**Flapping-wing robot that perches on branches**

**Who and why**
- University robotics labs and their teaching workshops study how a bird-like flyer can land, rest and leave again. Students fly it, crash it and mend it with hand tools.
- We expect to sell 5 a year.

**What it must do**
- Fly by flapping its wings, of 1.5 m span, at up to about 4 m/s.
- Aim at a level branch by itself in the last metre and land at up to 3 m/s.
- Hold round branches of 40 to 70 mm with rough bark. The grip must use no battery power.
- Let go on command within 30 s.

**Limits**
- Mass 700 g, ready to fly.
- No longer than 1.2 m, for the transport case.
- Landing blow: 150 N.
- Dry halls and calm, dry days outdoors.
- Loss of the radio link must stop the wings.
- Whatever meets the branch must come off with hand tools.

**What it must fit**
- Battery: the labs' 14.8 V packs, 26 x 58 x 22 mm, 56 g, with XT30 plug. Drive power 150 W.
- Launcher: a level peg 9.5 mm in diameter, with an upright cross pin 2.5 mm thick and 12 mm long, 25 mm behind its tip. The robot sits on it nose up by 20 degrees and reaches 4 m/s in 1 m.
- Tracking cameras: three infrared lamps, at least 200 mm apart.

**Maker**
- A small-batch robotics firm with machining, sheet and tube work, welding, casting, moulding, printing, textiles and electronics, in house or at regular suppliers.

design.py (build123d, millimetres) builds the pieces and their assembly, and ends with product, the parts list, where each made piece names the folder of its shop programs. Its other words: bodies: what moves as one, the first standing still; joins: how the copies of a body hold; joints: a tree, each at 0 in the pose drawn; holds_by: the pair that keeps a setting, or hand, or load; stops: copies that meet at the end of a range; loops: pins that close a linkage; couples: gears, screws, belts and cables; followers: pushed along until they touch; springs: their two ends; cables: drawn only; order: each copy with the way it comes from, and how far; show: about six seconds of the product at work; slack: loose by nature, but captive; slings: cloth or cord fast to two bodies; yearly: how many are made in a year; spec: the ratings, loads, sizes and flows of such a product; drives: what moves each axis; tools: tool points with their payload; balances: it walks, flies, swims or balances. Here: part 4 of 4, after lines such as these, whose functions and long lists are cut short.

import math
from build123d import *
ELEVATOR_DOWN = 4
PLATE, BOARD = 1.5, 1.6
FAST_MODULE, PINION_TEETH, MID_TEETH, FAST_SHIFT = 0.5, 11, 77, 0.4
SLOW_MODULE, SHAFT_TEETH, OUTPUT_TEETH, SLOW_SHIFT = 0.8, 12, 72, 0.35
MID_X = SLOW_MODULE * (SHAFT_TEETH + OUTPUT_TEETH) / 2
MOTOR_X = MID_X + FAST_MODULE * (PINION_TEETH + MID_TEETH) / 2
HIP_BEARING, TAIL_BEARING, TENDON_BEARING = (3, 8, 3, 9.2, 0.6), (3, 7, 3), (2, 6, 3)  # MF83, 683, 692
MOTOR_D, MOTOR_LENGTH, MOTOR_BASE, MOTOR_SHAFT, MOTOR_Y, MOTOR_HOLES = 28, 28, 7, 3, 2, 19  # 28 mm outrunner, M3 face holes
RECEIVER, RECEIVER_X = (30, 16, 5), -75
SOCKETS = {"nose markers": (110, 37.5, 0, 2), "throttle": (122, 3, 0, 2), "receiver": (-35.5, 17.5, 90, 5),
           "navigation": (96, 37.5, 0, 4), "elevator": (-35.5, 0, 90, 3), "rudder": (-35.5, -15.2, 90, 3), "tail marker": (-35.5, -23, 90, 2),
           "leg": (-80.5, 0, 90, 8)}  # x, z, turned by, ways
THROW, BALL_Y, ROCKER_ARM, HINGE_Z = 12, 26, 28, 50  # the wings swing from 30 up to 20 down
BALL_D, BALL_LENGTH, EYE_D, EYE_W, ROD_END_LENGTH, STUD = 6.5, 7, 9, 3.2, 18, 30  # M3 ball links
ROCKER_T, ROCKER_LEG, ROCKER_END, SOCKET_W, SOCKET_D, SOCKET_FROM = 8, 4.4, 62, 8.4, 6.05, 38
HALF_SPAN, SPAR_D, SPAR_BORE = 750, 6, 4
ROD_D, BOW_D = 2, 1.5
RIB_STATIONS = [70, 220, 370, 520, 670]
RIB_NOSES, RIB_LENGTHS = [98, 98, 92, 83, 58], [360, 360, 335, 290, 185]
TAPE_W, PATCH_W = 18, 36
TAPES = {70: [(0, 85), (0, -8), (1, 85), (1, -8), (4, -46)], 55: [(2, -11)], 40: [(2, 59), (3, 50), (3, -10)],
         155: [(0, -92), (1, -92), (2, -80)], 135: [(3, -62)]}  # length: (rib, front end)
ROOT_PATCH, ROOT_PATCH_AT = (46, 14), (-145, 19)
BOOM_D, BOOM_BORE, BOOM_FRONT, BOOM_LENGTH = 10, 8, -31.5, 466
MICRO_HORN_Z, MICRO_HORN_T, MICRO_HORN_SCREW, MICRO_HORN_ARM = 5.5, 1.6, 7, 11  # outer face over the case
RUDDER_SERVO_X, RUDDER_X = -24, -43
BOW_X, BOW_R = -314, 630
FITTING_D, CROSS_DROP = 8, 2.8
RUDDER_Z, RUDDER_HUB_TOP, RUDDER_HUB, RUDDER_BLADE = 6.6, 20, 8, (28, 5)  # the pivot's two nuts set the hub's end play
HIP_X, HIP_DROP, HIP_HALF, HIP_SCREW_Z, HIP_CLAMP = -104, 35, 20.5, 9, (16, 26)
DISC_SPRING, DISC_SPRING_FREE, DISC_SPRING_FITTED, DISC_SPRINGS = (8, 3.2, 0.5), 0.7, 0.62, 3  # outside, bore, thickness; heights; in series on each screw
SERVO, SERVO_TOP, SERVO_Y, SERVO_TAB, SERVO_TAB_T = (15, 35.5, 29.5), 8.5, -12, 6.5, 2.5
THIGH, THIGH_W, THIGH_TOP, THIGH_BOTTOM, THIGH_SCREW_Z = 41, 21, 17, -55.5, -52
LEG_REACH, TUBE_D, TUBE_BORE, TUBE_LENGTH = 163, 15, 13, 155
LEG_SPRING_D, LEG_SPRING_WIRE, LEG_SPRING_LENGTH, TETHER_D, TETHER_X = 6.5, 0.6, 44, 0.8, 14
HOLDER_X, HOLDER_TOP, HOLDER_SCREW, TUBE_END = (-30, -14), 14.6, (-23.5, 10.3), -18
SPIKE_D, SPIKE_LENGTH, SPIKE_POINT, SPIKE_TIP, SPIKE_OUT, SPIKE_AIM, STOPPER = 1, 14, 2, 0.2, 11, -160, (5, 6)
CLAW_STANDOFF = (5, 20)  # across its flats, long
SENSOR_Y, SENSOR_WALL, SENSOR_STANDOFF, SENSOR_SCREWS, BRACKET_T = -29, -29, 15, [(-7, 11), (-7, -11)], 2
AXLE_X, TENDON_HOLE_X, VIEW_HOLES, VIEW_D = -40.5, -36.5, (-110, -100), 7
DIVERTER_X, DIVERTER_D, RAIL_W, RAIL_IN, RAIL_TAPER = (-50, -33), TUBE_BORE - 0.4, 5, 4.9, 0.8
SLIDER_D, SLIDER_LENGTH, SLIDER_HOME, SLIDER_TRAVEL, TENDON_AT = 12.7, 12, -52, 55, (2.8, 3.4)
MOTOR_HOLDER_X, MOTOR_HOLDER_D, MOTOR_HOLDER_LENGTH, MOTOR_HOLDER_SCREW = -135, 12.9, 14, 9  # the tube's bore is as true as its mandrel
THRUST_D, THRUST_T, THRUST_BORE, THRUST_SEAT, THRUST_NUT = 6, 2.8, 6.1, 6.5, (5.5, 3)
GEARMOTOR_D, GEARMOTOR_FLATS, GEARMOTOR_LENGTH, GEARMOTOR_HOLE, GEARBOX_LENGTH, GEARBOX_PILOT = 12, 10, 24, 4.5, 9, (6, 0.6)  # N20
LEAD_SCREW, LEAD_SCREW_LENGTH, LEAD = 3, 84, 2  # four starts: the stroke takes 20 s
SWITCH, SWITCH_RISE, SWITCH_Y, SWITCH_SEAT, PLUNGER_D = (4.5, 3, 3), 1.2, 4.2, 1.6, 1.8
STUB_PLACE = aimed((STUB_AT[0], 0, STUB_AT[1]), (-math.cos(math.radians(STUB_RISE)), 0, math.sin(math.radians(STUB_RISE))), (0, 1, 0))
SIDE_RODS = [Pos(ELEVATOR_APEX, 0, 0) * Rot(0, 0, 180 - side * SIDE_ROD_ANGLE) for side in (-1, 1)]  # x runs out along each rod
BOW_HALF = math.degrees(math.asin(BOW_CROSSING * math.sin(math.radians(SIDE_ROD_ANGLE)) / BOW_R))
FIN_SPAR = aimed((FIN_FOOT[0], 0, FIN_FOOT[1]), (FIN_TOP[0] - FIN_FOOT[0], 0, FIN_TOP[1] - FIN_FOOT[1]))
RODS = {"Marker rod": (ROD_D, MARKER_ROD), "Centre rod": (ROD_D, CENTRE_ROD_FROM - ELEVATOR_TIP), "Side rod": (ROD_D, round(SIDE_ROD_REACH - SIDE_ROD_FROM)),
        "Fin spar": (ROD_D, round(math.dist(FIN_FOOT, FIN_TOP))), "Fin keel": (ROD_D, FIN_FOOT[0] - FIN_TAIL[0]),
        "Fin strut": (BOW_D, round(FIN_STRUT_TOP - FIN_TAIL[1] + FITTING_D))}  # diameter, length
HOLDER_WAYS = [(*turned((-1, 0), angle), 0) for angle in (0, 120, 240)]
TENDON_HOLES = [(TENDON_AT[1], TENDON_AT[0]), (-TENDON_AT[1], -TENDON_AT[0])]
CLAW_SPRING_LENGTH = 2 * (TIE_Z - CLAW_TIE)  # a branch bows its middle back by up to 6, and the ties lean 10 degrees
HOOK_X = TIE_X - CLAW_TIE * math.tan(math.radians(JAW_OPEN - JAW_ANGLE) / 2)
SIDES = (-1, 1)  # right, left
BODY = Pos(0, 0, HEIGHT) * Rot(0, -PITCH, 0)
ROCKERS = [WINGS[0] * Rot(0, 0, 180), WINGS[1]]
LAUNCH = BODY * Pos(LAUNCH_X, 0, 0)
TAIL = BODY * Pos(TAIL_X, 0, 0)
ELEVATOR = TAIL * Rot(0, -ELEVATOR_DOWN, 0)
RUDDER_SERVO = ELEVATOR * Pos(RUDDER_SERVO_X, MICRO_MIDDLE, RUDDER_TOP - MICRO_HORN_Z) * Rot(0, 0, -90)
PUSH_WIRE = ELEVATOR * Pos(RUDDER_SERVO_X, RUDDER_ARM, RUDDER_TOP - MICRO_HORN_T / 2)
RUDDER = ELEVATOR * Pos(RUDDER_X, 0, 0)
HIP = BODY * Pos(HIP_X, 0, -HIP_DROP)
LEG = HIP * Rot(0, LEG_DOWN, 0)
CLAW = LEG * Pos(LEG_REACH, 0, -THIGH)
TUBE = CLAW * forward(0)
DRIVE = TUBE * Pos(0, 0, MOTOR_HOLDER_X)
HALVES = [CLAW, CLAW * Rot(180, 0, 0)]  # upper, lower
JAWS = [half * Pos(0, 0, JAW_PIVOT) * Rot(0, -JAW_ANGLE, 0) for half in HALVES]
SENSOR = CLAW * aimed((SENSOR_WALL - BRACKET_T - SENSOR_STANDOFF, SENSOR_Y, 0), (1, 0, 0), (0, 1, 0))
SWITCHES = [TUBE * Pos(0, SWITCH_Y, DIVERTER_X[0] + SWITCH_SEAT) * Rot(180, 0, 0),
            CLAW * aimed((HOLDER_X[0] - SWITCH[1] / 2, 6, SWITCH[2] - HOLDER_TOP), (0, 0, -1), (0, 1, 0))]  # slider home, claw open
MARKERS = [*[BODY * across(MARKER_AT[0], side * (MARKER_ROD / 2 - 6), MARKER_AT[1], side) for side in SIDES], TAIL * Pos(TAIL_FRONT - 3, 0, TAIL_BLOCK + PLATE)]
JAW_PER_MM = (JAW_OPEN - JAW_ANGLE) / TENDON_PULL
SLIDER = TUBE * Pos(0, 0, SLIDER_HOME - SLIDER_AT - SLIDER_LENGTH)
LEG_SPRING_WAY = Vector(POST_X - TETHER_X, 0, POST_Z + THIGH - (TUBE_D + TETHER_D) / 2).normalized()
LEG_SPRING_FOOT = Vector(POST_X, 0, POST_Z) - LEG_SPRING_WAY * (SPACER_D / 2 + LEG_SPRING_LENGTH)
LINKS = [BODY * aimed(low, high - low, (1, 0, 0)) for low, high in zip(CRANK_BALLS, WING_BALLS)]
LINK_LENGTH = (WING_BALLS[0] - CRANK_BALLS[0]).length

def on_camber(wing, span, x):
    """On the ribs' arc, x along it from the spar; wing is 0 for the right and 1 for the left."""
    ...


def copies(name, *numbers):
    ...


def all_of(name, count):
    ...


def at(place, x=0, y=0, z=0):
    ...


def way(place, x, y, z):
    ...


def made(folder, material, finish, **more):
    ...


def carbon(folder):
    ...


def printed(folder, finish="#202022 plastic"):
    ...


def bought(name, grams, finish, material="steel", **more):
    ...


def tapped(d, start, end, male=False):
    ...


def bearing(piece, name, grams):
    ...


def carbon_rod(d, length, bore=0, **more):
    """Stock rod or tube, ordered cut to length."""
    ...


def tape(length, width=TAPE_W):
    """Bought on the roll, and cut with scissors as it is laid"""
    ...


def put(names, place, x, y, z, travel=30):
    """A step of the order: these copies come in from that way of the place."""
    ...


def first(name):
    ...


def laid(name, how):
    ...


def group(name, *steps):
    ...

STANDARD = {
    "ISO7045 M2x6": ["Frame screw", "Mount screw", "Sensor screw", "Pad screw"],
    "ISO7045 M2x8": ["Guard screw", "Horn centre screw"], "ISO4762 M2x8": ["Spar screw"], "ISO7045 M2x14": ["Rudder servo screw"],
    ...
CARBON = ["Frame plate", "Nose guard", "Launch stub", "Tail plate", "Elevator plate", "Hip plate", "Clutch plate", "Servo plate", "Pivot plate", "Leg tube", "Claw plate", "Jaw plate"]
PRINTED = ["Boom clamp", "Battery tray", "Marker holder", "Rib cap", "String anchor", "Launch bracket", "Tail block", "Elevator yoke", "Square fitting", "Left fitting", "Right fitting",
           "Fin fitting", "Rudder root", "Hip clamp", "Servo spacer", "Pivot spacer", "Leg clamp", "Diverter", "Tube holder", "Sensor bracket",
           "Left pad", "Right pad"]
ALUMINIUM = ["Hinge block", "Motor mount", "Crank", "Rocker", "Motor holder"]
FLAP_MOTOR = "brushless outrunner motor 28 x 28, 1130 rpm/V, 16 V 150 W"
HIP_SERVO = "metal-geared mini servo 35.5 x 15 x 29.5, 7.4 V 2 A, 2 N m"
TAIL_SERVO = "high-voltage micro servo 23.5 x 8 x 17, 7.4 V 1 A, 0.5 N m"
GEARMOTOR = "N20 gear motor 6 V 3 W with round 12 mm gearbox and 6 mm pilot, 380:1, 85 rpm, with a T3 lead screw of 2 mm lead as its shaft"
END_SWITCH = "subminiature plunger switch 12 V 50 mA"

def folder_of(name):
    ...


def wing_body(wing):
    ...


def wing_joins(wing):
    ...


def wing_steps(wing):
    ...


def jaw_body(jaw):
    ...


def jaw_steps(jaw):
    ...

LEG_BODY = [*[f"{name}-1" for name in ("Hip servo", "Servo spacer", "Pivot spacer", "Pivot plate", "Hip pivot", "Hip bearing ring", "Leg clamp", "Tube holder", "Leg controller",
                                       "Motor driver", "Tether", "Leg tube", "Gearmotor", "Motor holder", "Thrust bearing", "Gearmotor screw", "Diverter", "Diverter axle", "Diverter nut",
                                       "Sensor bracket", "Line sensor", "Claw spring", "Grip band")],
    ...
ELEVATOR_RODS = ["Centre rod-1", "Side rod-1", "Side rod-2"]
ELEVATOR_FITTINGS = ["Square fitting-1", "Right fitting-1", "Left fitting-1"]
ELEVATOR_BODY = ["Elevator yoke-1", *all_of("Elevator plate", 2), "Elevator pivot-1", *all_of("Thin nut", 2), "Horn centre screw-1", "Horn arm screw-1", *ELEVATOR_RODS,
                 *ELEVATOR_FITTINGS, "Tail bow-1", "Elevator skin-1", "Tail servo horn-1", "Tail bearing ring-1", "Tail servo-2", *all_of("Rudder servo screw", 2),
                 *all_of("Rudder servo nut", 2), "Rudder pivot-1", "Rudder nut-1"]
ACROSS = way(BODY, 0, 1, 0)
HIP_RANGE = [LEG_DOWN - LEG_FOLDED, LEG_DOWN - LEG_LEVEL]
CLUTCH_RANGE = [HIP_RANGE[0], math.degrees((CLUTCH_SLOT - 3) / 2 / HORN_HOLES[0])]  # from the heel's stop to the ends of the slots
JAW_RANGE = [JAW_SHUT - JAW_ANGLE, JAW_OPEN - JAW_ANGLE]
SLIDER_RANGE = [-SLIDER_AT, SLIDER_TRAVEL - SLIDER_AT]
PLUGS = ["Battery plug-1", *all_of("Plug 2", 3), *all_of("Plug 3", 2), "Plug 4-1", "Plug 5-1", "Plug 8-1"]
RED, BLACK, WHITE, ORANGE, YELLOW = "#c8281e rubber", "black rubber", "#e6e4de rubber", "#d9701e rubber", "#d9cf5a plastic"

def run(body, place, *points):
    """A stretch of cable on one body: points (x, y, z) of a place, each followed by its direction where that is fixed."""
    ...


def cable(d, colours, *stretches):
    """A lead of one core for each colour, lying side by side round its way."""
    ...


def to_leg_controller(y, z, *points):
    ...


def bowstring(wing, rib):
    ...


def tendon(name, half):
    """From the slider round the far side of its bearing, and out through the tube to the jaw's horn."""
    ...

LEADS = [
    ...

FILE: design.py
    cable(0.9, [RED] * 2, run("leg", LEG, (SERVO[0] / 2 + 1.2, 3, -17, 1, 0, 0), (18, -3, -23), (12, -17, -34), (-8, -22, -50), (-21, -14, -46), (-10, -3, -THIGH, 1, 0.7, 0),
                        (LEG_REACH + MOTOR_HOLDER_X - GEARMOTOR_LENGTH, 0, -THIGH, 1, 0, 0))),
    cable(0.6, [BLACK] * 2, run("leg", CLAW, (DIVERTER_X[0], SWITCH_Y + SWITCH[1] / 2, 0, 0, 1, 0), (-55, 11, 0), (-70, 8.2, 0, -1, 0, 0), (-135, 8.2, 0, -1, 0, 0)),
          to_leg_controller(7.4, -14, (12, 15, -39), (-10, 16, -25), (-16, 10, -17))),
    cable(0.6, [BLACK] * 2, run("leg", CLAW, (HOLDER_X[0] - SWITCH[1], 6, 1.5 - HOLDER_TOP, -1, 0, 0), (-48, 5, -10), (-70, 0, -8.2, -1, 0, 0), (-130, 0, -8.2, -1, 0, 0)),
          to_leg_controller(2, -18.5, (19, 9, -50), (10, 16, -46), (-10, 16, -39), (-18, 6, -25))),
    cable(0.7, [BLACK] * 4, run("leg", SENSOR, (0, 0, -BOARD, 0, 0, -1)), run("leg", CLAW, (-62, -24, 0), (-90, -8.6, 1, -1, 0, 0), (-132, -8.6, 1, -1, 0, 0)),
          to_leg_controller(-3, -18.5, (12, -16, -40), (-12, -17, -34), (-19, -7, -24))),
    cable(0.8, [BLACK], run("frame", BODY, (RECEIVER_X + RECEIVER[0] / 2, 3, 14, 1, 0, 0), (-46, -3, 24), (-36, -12, 44)),
          *[run("right wing", on_camber(0, ROOT_PATCH_AT[1], x), (0, 0, -0.2, -1, 0, 0)) for x in (-55, ROOT_PATCH_AT[0] - 20)]),
    *[bowstring(wing, rib) for wing in (0, 1) for rib in range(len(RIB_STATIONS))],
    *[tendon(name, half) for name, half in zip(("upper", "lower"), HALVES)],
]

product = {
    "name": "Perching ornithopter",
    "yearly": 5,
    "pieces": {
        **{name: carbon(folder_of(name)) for name in CARBON},
        **{name: printed(folder_of(name)) for name in PRINTED},
        **{name: made(folder_of(name), "aluminium 7075-T6", "aluminium") for name in ALUMINIUM},
        **{name: {"bought": standard} for standard, names in STANDARD.items() for name in names},
        "Main board": made("main_board", "FR4", "#141414 plastic"),
        **{name: printed(folder_of(name), "#77736a plastic") for name in ("Rib bracket", "Root bracket")},
        "Frame spacer": made("frame_spacer", "aluminium 7075-T6", "#b3232a anodised aluminium"),
        "Jaw spacer": made("jaw_spacer", "aluminium 7075-T6", "#b3232a anodised aluminium"),
        **{name: made(folder_of(name), "aluminium 7075-T6", "anodised aluminium") for name in ("Middle wheel", "Output wheel")},
        "Motor pinion": made("motor_pinion", "brass C360", "brass"),
        "Pinion shaft": made("pinion_shaft", "alloy steel 42CrMo4", "steel"),
        "Crankshaft": made("crankshaft", "alloy steel 42CrMo4", "steel"),
        "Hinge bush": made("hinge_bush", "phosphor bronze", "bronze"),
        "Slider": made("slider", "PTFE", "white plastic"),
        "Spike": made("spike", "tool steel O1", "steel"),
        "Push wire": made("push_wire", "stainless steel 304", "stainless steel"),
        "Clutch shoe": made("clutch_shoe", "stainless steel 304", "stainless steel"),
        "Right membrane": made("right_membrane", "fabric", "#ece9e0 fabric"),
        "Left membrane": made("left_membrane", "fabric", "#ece9e0 fabric"),
        "Gusset": made("gusset", "fabric", "#ece9e0 fabric"),
        "Elevator skin": made("elevator_skin", "fabric", "#343436 fabric"),
        "Fin skin": made("fin_skin", "fabric", "#25272e fabric"),
        "Grip band": made("grip_band", "silicone", "#dcdcd6 rubber"),  # Shore 00-30
        "Claw spring": made("claw_spring", "spring steel", "steel"),
        "Leg spring": made("leg_spring", "stainless steel 304", "stainless steel"),
        **{f"{name} rib": carbon_rod(ROD_D, length, flexible=True) for name, length in zip(("Inner", "Middle", "Outer", "Tip"), RIB_LENGTHS[1:])},
        "Tail bow": carbon_rod(BOW_D, round(2 * math.radians(BOW_HALF) * BOW_R + FITTING_D), flexible=True),
        **{name: carbon_rod(*sizes) for name, sizes in RODS.items()},
        "Spar": carbon_rod(SPAR_D, HALF_SPAN - SOCKET_FROM, SPAR_BORE),
        "Boom": carbon_rod(BOOM_D, BOOM_LENGTH, BOOM_BORE),
        **{f"Tape {length}": tape(length) for length in TAPES},
        "Nose patch": tape(PATCH_W), "Root patch": tape(*ROOT_PATCH), "Left tip patch": tape(65, 25), "Right tip patch": tape(65, 25),
        **bearing("Crank bearing", "flanged ball bearing F685ZZ 5 x 11 x 5", 2.2),
        **bearing("Shaft bearing", "flanged ball bearing MF84ZZ 4 x 8 x 3", 0.7),
        **bearing("Hip bearing", "flanged ball bearing MF83ZZ 3 x 8 x 3", 0.7),
        **bearing("Tendon bearing", "ball bearing 692ZZ 2 x 6 x 3", 0.4),
        **bearing("Thrust bearing", "thrust ball bearing F3-6M 3 x 6 x 2.8", 0.4),
        "Flap motor": bought(FLAP_MOTOR, 24, "#1f1b2b paint", threads=[tapped(3, (0, side * MOTOR_HOLES / 2, 0), (0, side * MOTOR_HOLES / 2, -5)) for side in SIDES]),
        "Flap rotor": bought(FLAP_MOTOR, 18, "#2b2045 paint"),
        "Wheel pin": bought("coiled spring pin ISO 8748 2 x 12", 0.2, "blackened steel"),
        "Cross pin": bought("coiled spring pin ISO 8748 1.5 x 12", 0.1, "blackened steel"),
        "Hinge pin": bought("hardened dowel pin DIN 6325 3 x 45", 2.5, "steel"),
        "Rod end": bought("ball link M3", 1.5, "aluminium", "aluminium", threads=[tapped(3, (0, 0, ROD_END_LENGTH), (0, 0, 9))]),
        "Link ball": bought("ball link M3", 0.9, "steel"),
        "Battery": bought("lithium-polymer pack 4S 14.8 V 450 mAh 75C with XT30 plug", 56, "#2b2b2e plastic", "plastic"),
        "Battery plug": bought("XT30 connector pair 15 A", 1.6, "#e8b417 plastic", "PA6"),
        **{f"Plug {ways}": bought(f"JST GH connector pair, {ways} ways, 1 A", 0.05 * ways + 0.05, "#e9e2cc plastic", "PA6") for *_, ways in SOCKETS.values()},
        "Battery tie": bought("releasable cable tie 3 x 130", 0.4, "black plastic", "PA6", flexible=True),
        "Companion computer": bought("single-board computer 40 x 40 with Wi-Fi, 5 V 2.5 W", 10, "#1f4a6b plastic", "FR4"),
        "Speed controller": bought("brushless speed controller 35 A 6S", 7, "#8c1c1c plastic", "plastic"),
        "Receiver": bought("2.4 GHz radio receiver 5 V 0.3 W with failsafe", 3, "black plastic", "plastic"),
        "Navigation module": bought("satellite and inertial module 3.3 V 0.3 W", 6, "#4d5a60 plastic", "plastic"),
        "Tail servo": bought(TAIL_SERVO, 8, "#2a2a2c paint", "aluminium"),
        "Tail servo horn": bought(TAIL_SERVO, 1, "#2a2a2c anodised aluminium", "aluminium", threads=[tapped(2, (0, 0, MICRO_HORN_Z), (0, 0, 0)),
                                  tapped(1.6, (-MICRO_HORN_SCREW, 0, MICRO_HORN_Z), (-MICRO_HORN_SCREW, 0, MICRO_HORN_Z - MICRO_HORN_T))]),
        "Hip servo": bought(HIP_SERVO, 32, "#c8641c paint", "aluminium"),
        "Hip servo shaft": bought(HIP_SERVO, 2, "steel", threads=[tapped(3, (0, 0, HIP_HALF + PLATE), (0, 0, SERVO_Y + SERVO[2] - 3))]),
        "Hip horn": bought("double horn for a 6 mm 25-tooth spline, with holes for M3", 1.5, "black plastic", "PA6-GF30"),
        "Disc spring": bought("disc spring DIN 2093 {} x {} x {}, {} high when free".format(*DISC_SPRING, DISC_SPRING_FREE), 0.17, "blackened steel", "spring steel"),
        "Leg controller": bought("microcontroller module 21 x 17.8 with its own regulator, 0.2 W", 2.5, "#c9a227 plastic", "FR4"),
        "Motor driver": bought("DC motor driver module 11 V 1.7 A", 0.6, "#b5651d plastic", "FR4"),
        "Gearmotor": bought(GEARMOTOR, 10, "brass", threads=[tapped(1.6, (side * GEARMOTOR_HOLE, 0, 0), (side * GEARMOTOR_HOLE, 0, -3)) for side in SIDES]),
        "Lead screw": bought(GEARMOTOR, 4, "steel", threads=[tapped(3, (0, 0, 0), (0, 0, LEAD_SCREW_LENGTH), male=True)]),
        "Thrust nut": bought("round lead nut T3, 2 mm lead", 0.4, "brass", "brass", threads=[tapped(3, (0, 0, -THRUST_NUT[1]), (0, 0, 0))]),
        "Lead nut": bought("flanged lead nut T3, 2 mm lead", 0.9, "brass", "brass", threads=[tapped(3, (0, 0, 2), (0, 0, SLIDER_LENGTH))]),
        "End switch": bought(END_SWITCH, 0.15, "black plastic", "plastic"),
        "Switch plunger": bought(END_SWITCH, 0.01, "white plastic", "plastic"),
        "Line sensor": bought("line-scan camera 128 pixels with M12 lens, 3.3 V 0.02 W", 9, "#16233d plastic", "FR4"),
        "Sensor standoff": bought("nylon standoff M2 x 15", 0.2, "white plastic", "PA6", threads=[tapped(2, (0, 0, 0), (0, 0, SENSOR_STANDOFF))]),
        "Claw standoff": bought("aluminium hexagon standoff M3 x 20", 0.8, "#b3232a anodised aluminium", "aluminium", threads=[tapped(3, (0, 0, 0), (0, 0, CLAW_STANDOFF[1]))]),
        "Linkage stopper": bought("linkage stopper for 1 mm wire", 0.7, "steel", threads=[tapped(3, (0, 0, STOPPER[1]), (0, 0, 1.5)), tapped(2, (0, 0, 0), (0, 0, -4), male=True)]),
        "Tendon bead": bought("crimp bead 2.2 x 1.8", 0.04, "brass", "brass"),
        "Lead tie": bought("cable tie 2.5 x 100", 0.1, "black plastic", "PA6", flexible=True),
        "Spring tie": bought("cable tie 4.8 x 100", 0.5, "black plastic", "PA6", flexible=True),
        "Tether": bought("braided polyethylene cord 0.8, 26 kg", 0.1, "#d9cf5a plastic", "HDPE", flexible=True),
    },

    "bodies": {
        "frame": ["Frame plate-1"],
        "crankshaft": ["Crankshaft-1", "Output wheel-1", "Wheel pin-1", *all_of("Cross pin", 2), *all_of("Crank", 2), *all_of("Crank bearing ring", 2), *all_of("Crank pin", 2), *all_of("Link ball", 2)],
        "pinion shaft": ["Pinion shaft-1", "Middle wheel-1", *all_of("Shaft bearing ring", 2)],
        "rotor": ["Flap rotor-1", "Motor pinion-1"],
        "right link": ["Rod end-1", "Rod end-3", "Link stud-1", *copies("Link nut", 1, 2)],
        "left link": ["Rod end-2", "Rod end-4", "Link stud-2", *copies("Link nut", 3, 4)],
        "right wing": wing_body(0),
        "left wing": wing_body(1),
        "elevator": ELEVATOR_BODY,
        "rudder horn": ["Tail servo horn-2"],
        "push wire": ["Push wire-1"],
        "rudder": ["Rudder root-1", "Fin spar-1", "Fin keel-1", "Fin strut-1", "Square fitting-2", "Fin fitting-1", "Fin skin-1", *copies("Hinge bush", 5, 6)],
        "hip horn": ["Hip horn-1", "Hip servo shaft-1", "Spline screw-1", "Clutch shoe-1", *all_of("Hip horn screw", 2), *all_of("Disc spring", 2 * DISC_SPRINGS), *all_of("Hip horn nut", 2)],
        "leg": LEG_BODY,
        "lead screw": ["Lead screw-1", "Thrust nut-1", "Thrust bearing ring-1"],
        "slider": ["Slider-1", "Lead nut-1"],
        "upper bead": ["Tendon bead-1"],
        "lower bead": ["Tendon bead-2"],
        "right pulley": ["Tendon bearing-1"],
        "left pulley": ["Tendon bearing-2"],
        "home plunger": ["Switch plunger-1"],
        "open plunger": ["Switch plunger-2"],
        "upper jaw": jaw_body(0),
        "lower jaw": jaw_body(1),
    },
    # Threads in metal that have no nylon insert are set with medium threadlocker
    "joins": [
        *[[f"{name} bearing-{k}", plate, "glue"] for name in ("Crank", "Shaft") for k, plate in ((1, "Main board-1"), (2, "Frame plate-1"))],
        # a weak retaining compound, which lets go under a puller, keeps the inner rings from creeping
        *[[f"{name} bearing ring-{k}", shaft, "glue"] for name, shaft in (("Crank", "Crankshaft-1"), ("Shaft", "Pinion shaft-1")) for k in (1, 2)],
        *[[pin, piece, "press"] for pin, hub in (("Wheel pin-1", "Output wheel-1"), ("Cross pin-1", "Crank-1"), ("Cross pin-2", "Crank-2")) for piece in (hub, "Crankshaft-1")],
        *[[hub, "Crankshaft-1", "press"] for hub in ("Output wheel-1", *all_of("Crank", 2))],
        *[[dowel, block, "press"] for dowel, block in zip(all_of("Dowel", 4), 2 * all_of("Hinge block", 2))],
        ["Motor pinion-1", "Flap rotor-1", "press"], ["Middle wheel-1", "Pinion shaft-1", "press"], *[["Hinge pin-1", block, "press"] for block in all_of("Hinge block", 2)],
        *[[half, "Boom-1", "clamp"] for half in [*all_of("Boom clamp", 4), *all_of("Hip clamp", 2), *all_of("Tail block", 2), "Launch bracket-1"]],
        ["Companion computer-1", "Main board-1", "solder"],
        # modules, here and on the hip servo, sit on double-sided foam tape and peel off
        ["Speed controller-1", "Frame plate-1", "glue"], ["Receiver-1", "Boom clamp-4", "glue"], ["Navigation module-1", "Frame plate-1", "glue"],
        *[[tie, held, "tie"] for tie in all_of("Battery tie", 2) for held in ("Battery-1", "Battery tray-1")],
        ["Marker rod-1", "Battery tray-1", "glue"], ["Marker holder-1", "Marker rod-1", "glue"], ["Marker holder-2", "Marker rod-1", "glue"], ["Marker holder-3", "Tail plate-2", "glue"],
        *[[f"Marker lamp-{k}", f"Marker holder-{k}", "glue"] for k in (1, 2, 3)],
        ["Launch stub-1", "Launch bracket-1", "glue"], ["Gusset-1", "Right membrane-1", "sew"], ["Gusset-1", "Left membrane-1", "sew"], ["Gusset-1", "Launch bracket-1", "glue"],
        *[["Grip band-1", f"{side} pad-{k}", "glue"] for side in ("Right", "Left") for k in (1, 2)],  # primer and silicone adhesive
        *[[plug, "Main board-1", "solder"] for plug in PLUGS],  # the socket is soldered, and the plug drawn with it pulls out
        *wing_joins(0), *wing_joins(1),
        *[[piece, "Elevator yoke-1", "glue"] for piece in all_of("Elevator plate", 2) + ELEVATOR_RODS],
        *[[fitting, other, "glue"] for fitting, rod in zip(ELEVATOR_FITTINGS, ELEVATOR_RODS) for other in (rod, "Tail bow-1", "Elevator skin-1")],
        *[["Elevator skin-1", rod, "glue"] for rod in ELEVATOR_RODS], ["Fin skin-1", "Fin spar-1", "glue"], ["Fin skin-1", "Fin keel-1", "glue"],
        ["Fin spar-1", "Rudder root-1", "glue"], ["Fin keel-1", "Rudder root-1", "glue"], *[[bush, "Rudder root-1", "glue"] for bush in copies("Hinge bush", 5, 6)],
        # these are tacked in place before the pivots go together
        ["Thin nut-1", "Elevator yoke-1", "glue"], *[[washer, f"Claw plate-{k}", "glue"] for washer, k in zip(all_of("Jaw washer", 4), (1, 2, 2, 1))],
        *[[fitting, other, "glue"] for fitting, rod in (("Square fitting-2", "Fin keel-1"), ("Fin fitting-1", "Fin spar-1")) for other in (rod, "Fin strut-1", "Fin skin-1")],
        ["Hip bearing-1", "Hip plate-1", "glue"], ["Hip horn-1", "Hip servo shaft-1", "press"],
        ["Leg controller-1", "Hip servo-1", "glue"], ["Motor driver-1", "Hip servo-1", "glue"], ["Tether-1", "Leg tube-1", "tie"],
        ["Leg clamp-1", "Leg tube-1", "clamp"], ["Tube holder-1", "Leg tube-1", "clamp"],
        ["Thrust bearing-1", "Motor holder-1", "glue"], ["Thrust nut-1", "Lead screw-1", "glue"], *[[tie, "Leg tube-1", "tie"] for tie in all_of("Lead tie", 2)],
        ["Lead nut-1", "Slider-1", "press"], ["End switch-1", "Diverter-1", "glue"], ["End switch-2", "Tube holder-1", "glue"],
        ["Spring tie-1", "Jaw spacer-1", "tie"], ["Spring tie-2", "Jaw spacer-3", "tie"],  # these two loops swing freely on their spacers
    ],
    "joints": [
        {"name": "crank", "type": "hinge", "on": "frame", "moves": "crankshaft", "at": at(BODY), "axis": ACROSS},
        {"name": "pinion shaft", "type": "hinge", "on": "frame", "moves": "pinion shaft", "at": at(BODY, MID_X), "axis": ACROSS},
        {"name": "rotor", "type": "hinge", "on": "frame", "moves": "rotor", "at": at(BODY, MOTOR_X), "axis": ACROSS},
        *[{"name": f"{name} wing", "type": "hinge", "on": "frame", "moves": f"{name} wing", "at": at(BODY, 0, 0, HINGE_Z), "axis": way(BODY, side, 0, 0), "range": [-52, 1]}
          for name, side in zip(("right", "left"), SIDES)],
        *[{"name": f"{name} link", "type": "ball", "on": f"{name} wing", "moves": f"{name} link", "at": at(link, 0, 0, LINK_LENGTH), "axis": way(link, 0, 0, 1)}
          for name, link in zip(("right", "left"), LINKS)],
        {"name": "elevator", "type": "hinge", "on": "frame", "moves": "elevator", "at": at(TAIL), "axis": ACROSS, "range": [ELEVATOR_DOWN - 30, ELEVATOR_DOWN + 60]},
        {"name": "rudder servo", "type": "hinge", "on": "elevator", "moves": "rudder horn", "at": at(RUDDER_SERVO), "axis": way(ELEVATOR, 0, 0, 1), "range": [-42, 42]},
        {"name": "push wire", "type": "hinge", "on": "rudder horn", "moves": "push wire", "at": at(PUSH_WIRE), "axis": way(ELEVATOR, 0, 0, 1)},
        {"name": "rudder", "type": "hinge", "on": "elevator", "moves": "rudder", "at": at(RUDDER, 0, 0, RUDDER_Z), "axis": way(ELEVATOR, 0, 0, 1), "range": [-28, 28]},
        {"name": "hip clutch", "type": "hinge", "on": "frame", "moves": "hip horn", "at": at(HIP, 0, HIP_HALF + PLATE / 2), "axis": way(BODY, 0, -1, 0), "range": CLUTCH_RANGE,
         "holds_by": ["Clutch plate-1", "Hip horn-1"]},
        {"name": "hip", "type": "hinge", "on": "hip horn", "moves": "leg", "at": at(HIP), "axis": way(BODY, 0, -1, 0), "range": HIP_RANGE},
        {"name": "slider", "type": "slide", "on": "leg", "moves": "slider", "at": at(SLIDER), "axis": way(CLAW, -1, 0, 0), "range": SLIDER_RANGE},
        *[{"name": f"{name} tendon", "type": "slide", "on": "leg", "moves": f"{name} bead", "at": at(SLIDER, x, y), "axis": way(CLAW, -1, 0, 0),
           "range": [angle / JAW_PER_MM for angle in JAW_RANGE], "slack": True} for name, (x, y) in zip(("upper", "lower"), TENDON_HOLES)],
        {"name": "lead screw", "type": "hinge", "on": "leg", "moves": "lead screw", "at": at(DRIVE), "axis": way(CLAW, 1, 0, 0)},
        *[{"name": f"{name} pulley", "type": "hinge", "on": "leg", "moves": f"{name} pulley", "at": at(CLAW, AXLE_X, side * TENDON_BEARING[2] / 2), "axis": way(CLAW, 0, side, 0)}
          for name, side in zip(("right", "left"), SIDES)],
        *[{"name": f"{name} switch", "type": "slide", "on": "leg", "moves": f"{name} plunger", "at": at(place, 0, 0, SWITCH[2]), "axis": way(place, 0, 0, 1), "range": [-1, 0]}
          for name, place in zip(("home", "open"), SWITCHES)],
        *[{"name": f"{name} jaw", "type": "hinge", "on": "leg", "moves": f"{name} jaw", "at": at(jaw), "axis": way(jaw, 0, -1, 0), "range": JAW_RANGE} for name, jaw in zip(("upper", "lower"), JAWS)],
    ],
    "loops": [
        *[{"between": [f"{name} link", "crankshaft"], "type": "ball", "at": at(link), "axis": ACROSS} for name, link in zip(("right", "left"), LINKS)],
        {"between": ["push wire", "rudder"], "at": at(PUSH_WIRE, RUDDER_X - RUDDER_SERVO_X), "axis": way(ELEVATOR, 0, 0, 1)},
    ],
    "couples": [
        {"follows": "pinion shaft", "drive": "crank", "ratio": -OUTPUT_TEETH / SHAFT_TEETH, "between": ["Pinion shaft-1", "Output wheel-1"]},
        {"follows": "rotor", "drive": "pinion shaft", "ratio": -MID_TEETH / PINION_TEETH, "between": ["Motor pinion-1", "Middle wheel-1"]},
        {"follows": "lead screw", "drive": "slider", "ratio": 360 / LEAD, "between": ["Lead screw-1", "Lead nut-1"], "starts": 4},
        # The tendons only pull, through the last 33 of the stroke, with 100 N together at most. The open jaws then rest past centre while the slider runs home,
        # and the spring shuts them when a branch strikes the lobes with 25 N
        *[{"follows": f"{name} jaw", "drive": f"{name} tendon", "ratio": JAW_PER_MM, "cable": True} for name in ("upper", "lower")],
    ],
    "stops": [*[{"joint": f"{name} jaw", "at": JAW_RANGE[1], "between": [plate, "Tube holder-1"]} for name, plate in (("upper", "Jaw plate-1"), ("lower", "Jaw plate-4"))],
              *[{"joint": name, "at": HIP_RANGE[0], "between": ["Leg clamp-1", "Boom-1"]} for name in ("hip clutch", "hip")]],
    "slings": [["Gusset-1", "right wing", "left wing"], ["Grip band-1", "upper jaw", "lower jaw"]],
    "followers": [*[{"joint": f"{name} tendon", "between": [f"Tendon bead-{k}", "Slider-1"], "toward": -1} for k, name in enumerate(("upper", "lower"), 1)],
                  {"joint": "home switch", "between": ["Switch plunger-1", "Slider-1"], "toward": 1}, {"joint": "open switch", "between": ["Switch plunger-2", "Jaw spacer-4"], "toward": 1}],
    "springs": [
        {"copy": "Claw spring-1", "from": ["upper jaw", at(CLAW, HOOK_X, 0, CLAW_SPRING_LENGTH / 2)], "to": ["lower jaw", at(CLAW, HOOK_X, 0, -CLAW_SPRING_LENGTH / 2)]},
        {"copy": "Leg spring-1", "from": ["leg", at(LEG, *LEG_SPRING_FOOT)], "to": ["frame", at(LEG, *(LEG_SPRING_FOOT + LEG_SPRING_WAY * LEG_SPRING_LENGTH))]},
    ],
    "drives": [
        {"joint": "crank", "by": ["Flap motor-1", "Flap rotor-1"], "rated": 2.9, "peak": 4.0, "speed": 1980},
        # Perched, the hip carries the whole robot: a little over the servo's rated torque, and under its peak.
        # A landing slips the clutch below that peak, and the leg folds until its heel lies on the boom. The servo then runs to that stop, which sets the clutch back.
        {"joint": "hip", "by": ["Hip servo-1", "Hip servo shaft-1"], "rated": 1.5, "peak": 2.0, "speed": 450},
        {"joint": "slider", "by": ["Gearmotor-1", "Lead screw-1"], "rated": 140, "peak": 200, "speed": 2.8},
        {"joint": "elevator", "by": ["Tail servo-1", "Tail servo horn-1"], "rated": 0.25, "peak": 0.5, "speed": 600},
        {"joint": "rudder servo", "by": ["Tail servo-2", "Tail servo horn-2"], "rated": 0.25, "peak": 0.5, "speed": 600},
    ],
    "tools": [{"on": "Claw plate-1", "at": at(CLAW, 40), "payload_kg": 0.7}],  # perched, the claw carries the robot
    "balances": True,
    # Rails: 14.8 V from the battery through its XT30 plug, then fuse F1, 12 A, to the speed controller and F2, 5 A, to the converters.
    #   Pulling that plug, or the receiver's failsafe, stops the drives; U1 measures the pack and shuts the throttle at 3.3 V a cell,
    #   and a divider on their enable pins shuts all three converters at about 3 V a cell. The pack is charged off the robot.
    #   7.4 V 5 A from U4 for hip servo (2 A), tail servos (1 A each) and the rest of the leg (0.7 A); 5 V 2 A from U3 for computer and receiver;
    #   3.3 V 2 A from U2 for controller, navigation module and lamps. Every contact of a GH plug takes one core of 0.8 or 0.9, and 1 A at most.
    # Flap motor: speed controller, 35 A, on two leads that loop out to the board's pads and let the board lift off; three phase leads; throttle lead from J5.
    # Elevator and rudder servos: their own drivers, on leads from J8 and J10; tail lamp: J11. These three plugs pass through the boom.
    # Hip servo: its own driver, fed from J9 by two cores each way; its signal comes from the leg controller, which has J9's other four cores (7.4 V and I2C).
    # Gearmotor: motor driver, 1.7 A, pulsed down to 6 V by the leg controller, 0.6 A at most; its lead enters the rear of the leg tube.
    # Both end switches and the line sensor: inputs of the leg controller, on leads along the leg tube.
    # Receiver: J6, of five ways with three in use, so that its 5 V plug fits no 7.4 V servo socket; its aerial is taped under the right wing.
    # Navigation module: J7. Nose lamps: J4, in series. Companion computer: header J3.
    # The last twelve cords are the ten bowstrings and the two tendons.
    "cables": [core for lead in LEADS for core in lead],
    "order": [
        first("Frame plate-1"),
        put(["Crank bearing-2", "Crank bearing ring-2"], BODY, 0, -1, 0), put(["Shaft bearing-2", "Shaft bearing ring-2"], BODY, 0, -1, 0),
        group("middle shaft", first("Pinion shaft-1"), put("Middle wheel-1", BODY, 0, 1, 0)), put("@middle shaft", BODY, 0, -1, 0),
        group("motor", first("Motor mount-1"), put(["Flap motor-1", "Flap rotor-1"], BODY, 0, -1, 0), put(all_of("Motor screw", 2), BODY, 0, 1, 0), put("Motor pinion-1", BODY, 0, 1, 0)),
        put("@motor", BODY, 0, -1, 0), put(all_of("Mount washer", 3), BODY, 0, 1, 0), put(all_of("Mount screw", 3), BODY, 0, 1, 0),
        group("crankshaft", first("Crankshaft-1"), put("Output wheel-1", BODY, 0, -1, 0), put("Wheel pin-1", BODY, 1, 0, 0, 14)), put("@crankshaft", BODY, 0, -1, 0, 40),
        put(all_of("Frame spacer", 6), BODY, 0, -1, 0), put("Nose guard-2", BODY, 0, 1, 0), put([*copies("Guard screw", 4, 5, 6), *copies("Frame screw", 6, 7, 8)], BODY, 0, 1, 0),
        put("Speed controller-1", BODY, 0, -1, 0), put("Battery tray-1", BODY, 0, -1, 0, 45),
        *[group(name, first(f"Rocker-{k + 1}"), put(f"Hinge bush-{2 * k + 1}", ROCKERS[k], -1, 0, 0), put(f"Hinge bush-{2 * k + 2}", ROCKERS[k], 1, 0, 0)) for k, name in enumerate(("right rocker", "left rocker"))],
        group("wing root", first("Hinge block-1"), put("@right rocker", ROCKERS[0], 0, 1, 0), put("@left rocker", ROCKERS[1], 0, 1, 0), put("Hinge block-2", BODY, 1, 0, 0), put("Hinge pin-1", BODY, 1, 0, 0, 50),
              put(copies("Dowel", 1, 2), BODY, 0, -1, 0, 10), put(copies("Dowel", 3, 4), BODY, 0, 1, 0, 10)),
        put("@wing root", BODY, 0, -1, 0), put(copies("Frame screw", 9, 10), BODY, 0, 1, 0),
        put(copies("Boom clamp", 3, 4), BODY, 0, -1, 0), put("Boom-1", BODY, 0, -1, 0), put(copies("Boom clamp", 1, 2), BODY, 0, -1, 0),
        group("board", first("Main board-1"), put(["Crank bearing-1", "Crank bearing ring-1"], BODY, 0, 1, 0), put(["Shaft bearing-1", "Shaft bearing ring-1"], BODY, 0, 1, 0),
              put("Companion computer-1", BODY, 0, 1, 0), put(PLUGS, BODY, 0, -1, 0)),
        put("@board", BODY, 0, -1, 0, 25), put("Nose guard-1", BODY, 0, -1, 0),
        put([*copies("Guard screw", 1, 2, 3), *all_of("Frame screw", 5), *all_of("Boom screw", 4)], BODY, 0, -1, 0), put(all_of("Boom nut", 4), BODY, 0, 1, 0),
        put(["Receiver-1", "Navigation module-1"], BODY, 0, 0, 1),
        *[step for k, (name, side) in enumerate(zip(("right link", "left link"), SIDES), 1) for step in (
            group(name, first(f"Link stud-{k}"), put(f"Link nut-{2 * k - 1}", LINKS[k - 1], 0, 0, -1), put(f"Link nut-{2 * k}", LINKS[k - 1], 0, 0, 1),
                  put([f"Rod end-{k}", f"Link ball-{k}"], LINKS[k - 1], 0, 0, -1), put([f"Rod end-{k + 2}", f"Link ball-{k + 2}"], LINKS[k - 1], 0, 0, 1)),
            put(f"Crank-{k}", BODY, 0, side, 0, 12), put(f"Cross pin-{k}", BODY, -1, 0, 0, 14),
            {"put": [f"@{name}"], "path": [[round(10 * v, 3) for v in way(LINKS[k - 1], 0, 0, -1)], [0, 40 * side, 0]]},
            put(f"Crank pin-{k}", BODY, 0, side, 0), put(f"Rocker pin-{k}", ROCKERS[k - 1], 1, 0, 0, 16))],
        put("Launch bracket-1", BODY, -1, 0, 0, 280), put("Launch screw-1", BODY, 0, -1, 0), put("Launch nut-1", BODY, 0, 1, 0), put("Launch stub-1", LAUNCH * STUB_PLACE, 0, 0, 1),
        group("tail mount", first("Tail plate-1"), put("Tail block-1", TAIL, 0, 0, 1), put(["Tail servo-1", "Tail servo horn-1"], TAIL, 0, 0, 1), put(["Tail bearing-1", "Tail bearing ring-1"], TAIL, 0, 0, 1)),
        put("@tail mount", TAIL, 0, 0, -1), put("Tail block-2", TAIL, 0, 0, 1), put("Tail plate-2", TAIL, 0, 0, 1), put(all_of("Tail screw", 6), TAIL, 0, 0, 1), put(all_of("Tail nut", 6), TAIL, 0, 0, -1),
        group("rudder", first("Rudder root-1"), put("Hinge bush-5", RUDDER, 0, 0, -1), put("Hinge bush-6", RUDDER, 0, 0, 1),
              put("Fin spar-1", RUDDER * FIN_SPAR, 0, 0, 1), put("Fin keel-1", RUDDER, -1, 0, 0),
              group("fin strut", first("Fin strut-1"), put("Square fitting-2", RUDDER, 0, 0, -1), put("Fin fitting-1", RUDDER, 0, 0, 1)), put("@fin strut", RUDDER, 0, -1, 0), put("Fin skin-1", RUDDER, 0, 1, 0)),
        group("elevator", first("Elevator yoke-1"), put("Thin nut-1", ELEVATOR, 0, 1, 0, 10),
              put("Centre rod-1", ELEVATOR, -1, 0, 0), *[put(f"Side rod-{k + 1}", ELEVATOR * rod, 1, 0, 0) for k, rod in enumerate(SIDE_RODS)],
              put("Elevator plate-1", ELEVATOR, 0, 0, -1), put("Elevator plate-2", ELEVATOR, 0, 0, 1),
              put(ELEVATOR_FITTINGS, ELEVATOR, 0, 0, -1), laid("Tail bow-1", "threaded"), put("Elevator skin-1", ELEVATOR, 0, 0, 1),
              put(["Tail servo-2", "Tail servo horn-2"], ELEVATOR, 0, 0, 1), put(all_of("Rudder servo nut", 2), ELEVATOR, 1, 0, 0, 6), put(all_of("Rudder servo screw", 2), ELEVATOR, 0, 0, -1),
              put("Thin nut-2", ELEVATOR, 0, 0, 1), put("@rudder", ELEVATOR, 0, 0, 1), laid("Push wire-1", "threaded"),  # while the rudder is still loose
              put("Rudder pivot-1", ELEVATOR, 0, 0, 1, 35), put("Rudder nut-1", ELEVATOR, 0, 0, -1)),
        put("@elevator", ELEVATOR, -1, 0, 0), put("Elevator pivot-1", ELEVATOR, 0, -1, 0), put(["Horn centre screw-1", "Horn arm screw-1"], ELEVATOR, 0, 1, 0),
        group("diverter", first("Diverter-1"), put(["End switch-1", "Switch plunger-1"], CLAW, 0, 1, 0),
              *[put([f"Tendon bearing-{k}", f"Tendon bearing ring-{k}"], CLAW, 0, 0, side) for k, side in enumerate(SIDES, 1)]),
        # one cartridge, rigged with its tendons outside the tube
        group("reopening drive", first(["Gearmotor-1", "Lead screw-1"]), put("Thrust nut-1", CLAW, 1, 0, 0, 90),
              put(["Thrust bearing-1", "Thrust bearing ring-1"], CLAW, 1, 0, 0, 90), put("Motor holder-1", CLAW, 1, 0, 0, 95),
              put("Gearmotor screw-1", CLAW, 1, 0, 0, 20), group("slider", first("Slider-1"), put("Lead nut-1", CLAW, 1, 0, 0)), put("@slider", CLAW, 1, 0, 0, 50),
              put("@diverter", CLAW, 1, 0, 0, 80), *[put(f"Tendon bead-{k}", CLAW, 0, side, 0, 10) for k, side in ((1, 1), (2, -1))]),
        group("sensor", first("Sensor bracket-1"), put(all_of("Sensor standoff", 2), CLAW, -1, 0, 0), put(copies("Sensor screw", 3, 4), CLAW, 1, 0, 0), put("Line sensor-1", CLAW, -1, 0, 0),
              put(copies("Sensor screw", 1, 2), CLAW, -1, 0, 0)),
        group("hip pivot", first("Hip plate-1"), put(["Hip bearing-1", "Hip bearing ring-1"], HIP, 0, 1, 0), put("Hip pivot-1", HIP, 0, -1, 0), put("Hip pivot nut-1", HIP, 0, 1, 0)),
        # the clutch is set with a torque gauge before it goes onto the servo
        group("hip horn", first("Clutch plate-1"), put("Hip horn-1", HIP, 0, 1, 0), put("Clutch shoe-1", HIP, 0, -1, 0), put(all_of("Hip horn screw", 2), HIP, 0, -1, 0),
              *[put(copies("Disc spring", 2 * k + 1, 2 * k + 2), HIP, 0, 1, 0) for k in range(DISC_SPRINGS)], put(all_of("Hip horn nut", 2), HIP, 0, 1, 0)),
        group("leg", first("Leg tube-1"), put("@reopening drive", CLAW, -1, 0, 0, 145), *[put(f"Holder screw-{k + 1}", TUBE, *out, 10) for k, out in enumerate(HOLDER_WAYS)],
              put("Diverter axle-1", CLAW, 0, -1, 0), put("Diverter nut-1", CLAW, 0, 1, 0),
              put("Tube holder-1", CLAW, 1, 0, 0), put(["End switch-2", "Switch plunger-2"], CLAW, 0, 0, -1),
              put("Claw plate-1", CLAW, 0, -1, 0), put("Claw plate-2", CLAW, 0, 1, 0), put("@sensor", CLAW, 0, -1, 0), put(all_of("Claw screw", 2), CLAW, 0, 1, 0, 40),
              put(all_of("Claw washer", 2), CLAW, 0, -1, 0), put(all_of("Claw standoff", 2), CLAW, 0, -1, 0),
              *jaw_steps(0), *jaw_steps(1), put("Claw spring-1", CLAW, 1, 0, 0, 90), laid(all_of("Spring tie", 2), "tied"), laid("Grip band-1", "threaded"),
              put("Leg clamp-1", LEG, -1, 0, 0), put(["Hip servo-1", "Hip servo shaft-1"], LEG, 0, 1, 0, 40),
              put("Leg controller-1", LEG, -1, 0, 0), put("Motor driver-1", LEG, 1, 0, 0), put("Servo spacer-1", LEG, 0, -1, 0), put("Servo plate-1", LEG, 0, -1, 0), put("Servo plate-2", LEG, 0, 1, 0),
              put(all_of("Leg screw", 3), LEG, 0, -1, 0), put(all_of("Leg nut", 3), LEG, 0, 1, 0), put("Pivot spacer-1", LEG, 0, -1, 0),
              put("Hip pivot nut-2", LEG, 0, -1, 0), put("Pivot plate-1", LEG, 0, -1, 0), put(all_of("Servo screw", 2), LEG, 0, -1, 0, 40), put(all_of("Servo nut", 2), LEG, 0, 1, 0),
              put("@hip horn", HIP, 0, 1, 0), put("Spline screw-1", HIP, 0, 1, 0), put("@hip pivot", HIP, 0, -1, 0)),
        put("Hip clamp-1", HIP, 0, -1, 0), put("Hip clamp-2", HIP, 0, 1, 0), put("@leg", HIP, 0, 0, -1, 70), put(all_of("Hip screw", 2), HIP, 0, -1, 0, 55), put(all_of("Hip nut", 2), HIP, 0, 1, 0),
        put("Leg spring-1", LEG, 0, -1, 0), laid(["Tether-1", *all_of("Lead tie", 2)], "tied"),
        *wing_steps(0), *wing_steps(1), put("Gusset-1", BODY, 0, 0, 1),
        put("Marker rod-1", BODY, 0, -1, 0, 150), *[step for k, place in enumerate(MARKERS, 1) for step in (put(f"Marker holder-{k}", place, 0, 0, 1), put(f"Marker lamp-{k}", place, 0, 0, 1))],
        put("Battery-1", BODY, 0, 0, 1), laid(all_of("Battery tie", 2), "tied"),
    ],
    "show": [
        {"move": {"slider": SLIDER_RANGE[1]}, "seconds": 1},
        {"move": {"crank": 720, "elevator": 20, "rudder servo": 35, "hip": -30}, "seconds": 1.5, "steady": True},
        {"move": {"crank": 1440, "elevator": -15, "rudder servo": -35, "hip": 8}, "seconds": 1.5, "steady": True},
        {"move": {"crank": 1800, "elevator": 50, "rudder servo": 0, "hip": 0}, "seconds": 1},
        {"move": {"slider": 0}, "seconds": 0.3},
        {"move": {"elevator": 0}, "seconds": 0.8},
    ],
    "spec": {"grams": 700, "volts": 14.8, "watts": 150,
             "loads": [{"on": "Tube holder-1", "newtons": 150, "way": way(CLAW, -1, 0, 0), "at": at(CLAW, HOLDER_X[1])}]},  # the landing
}
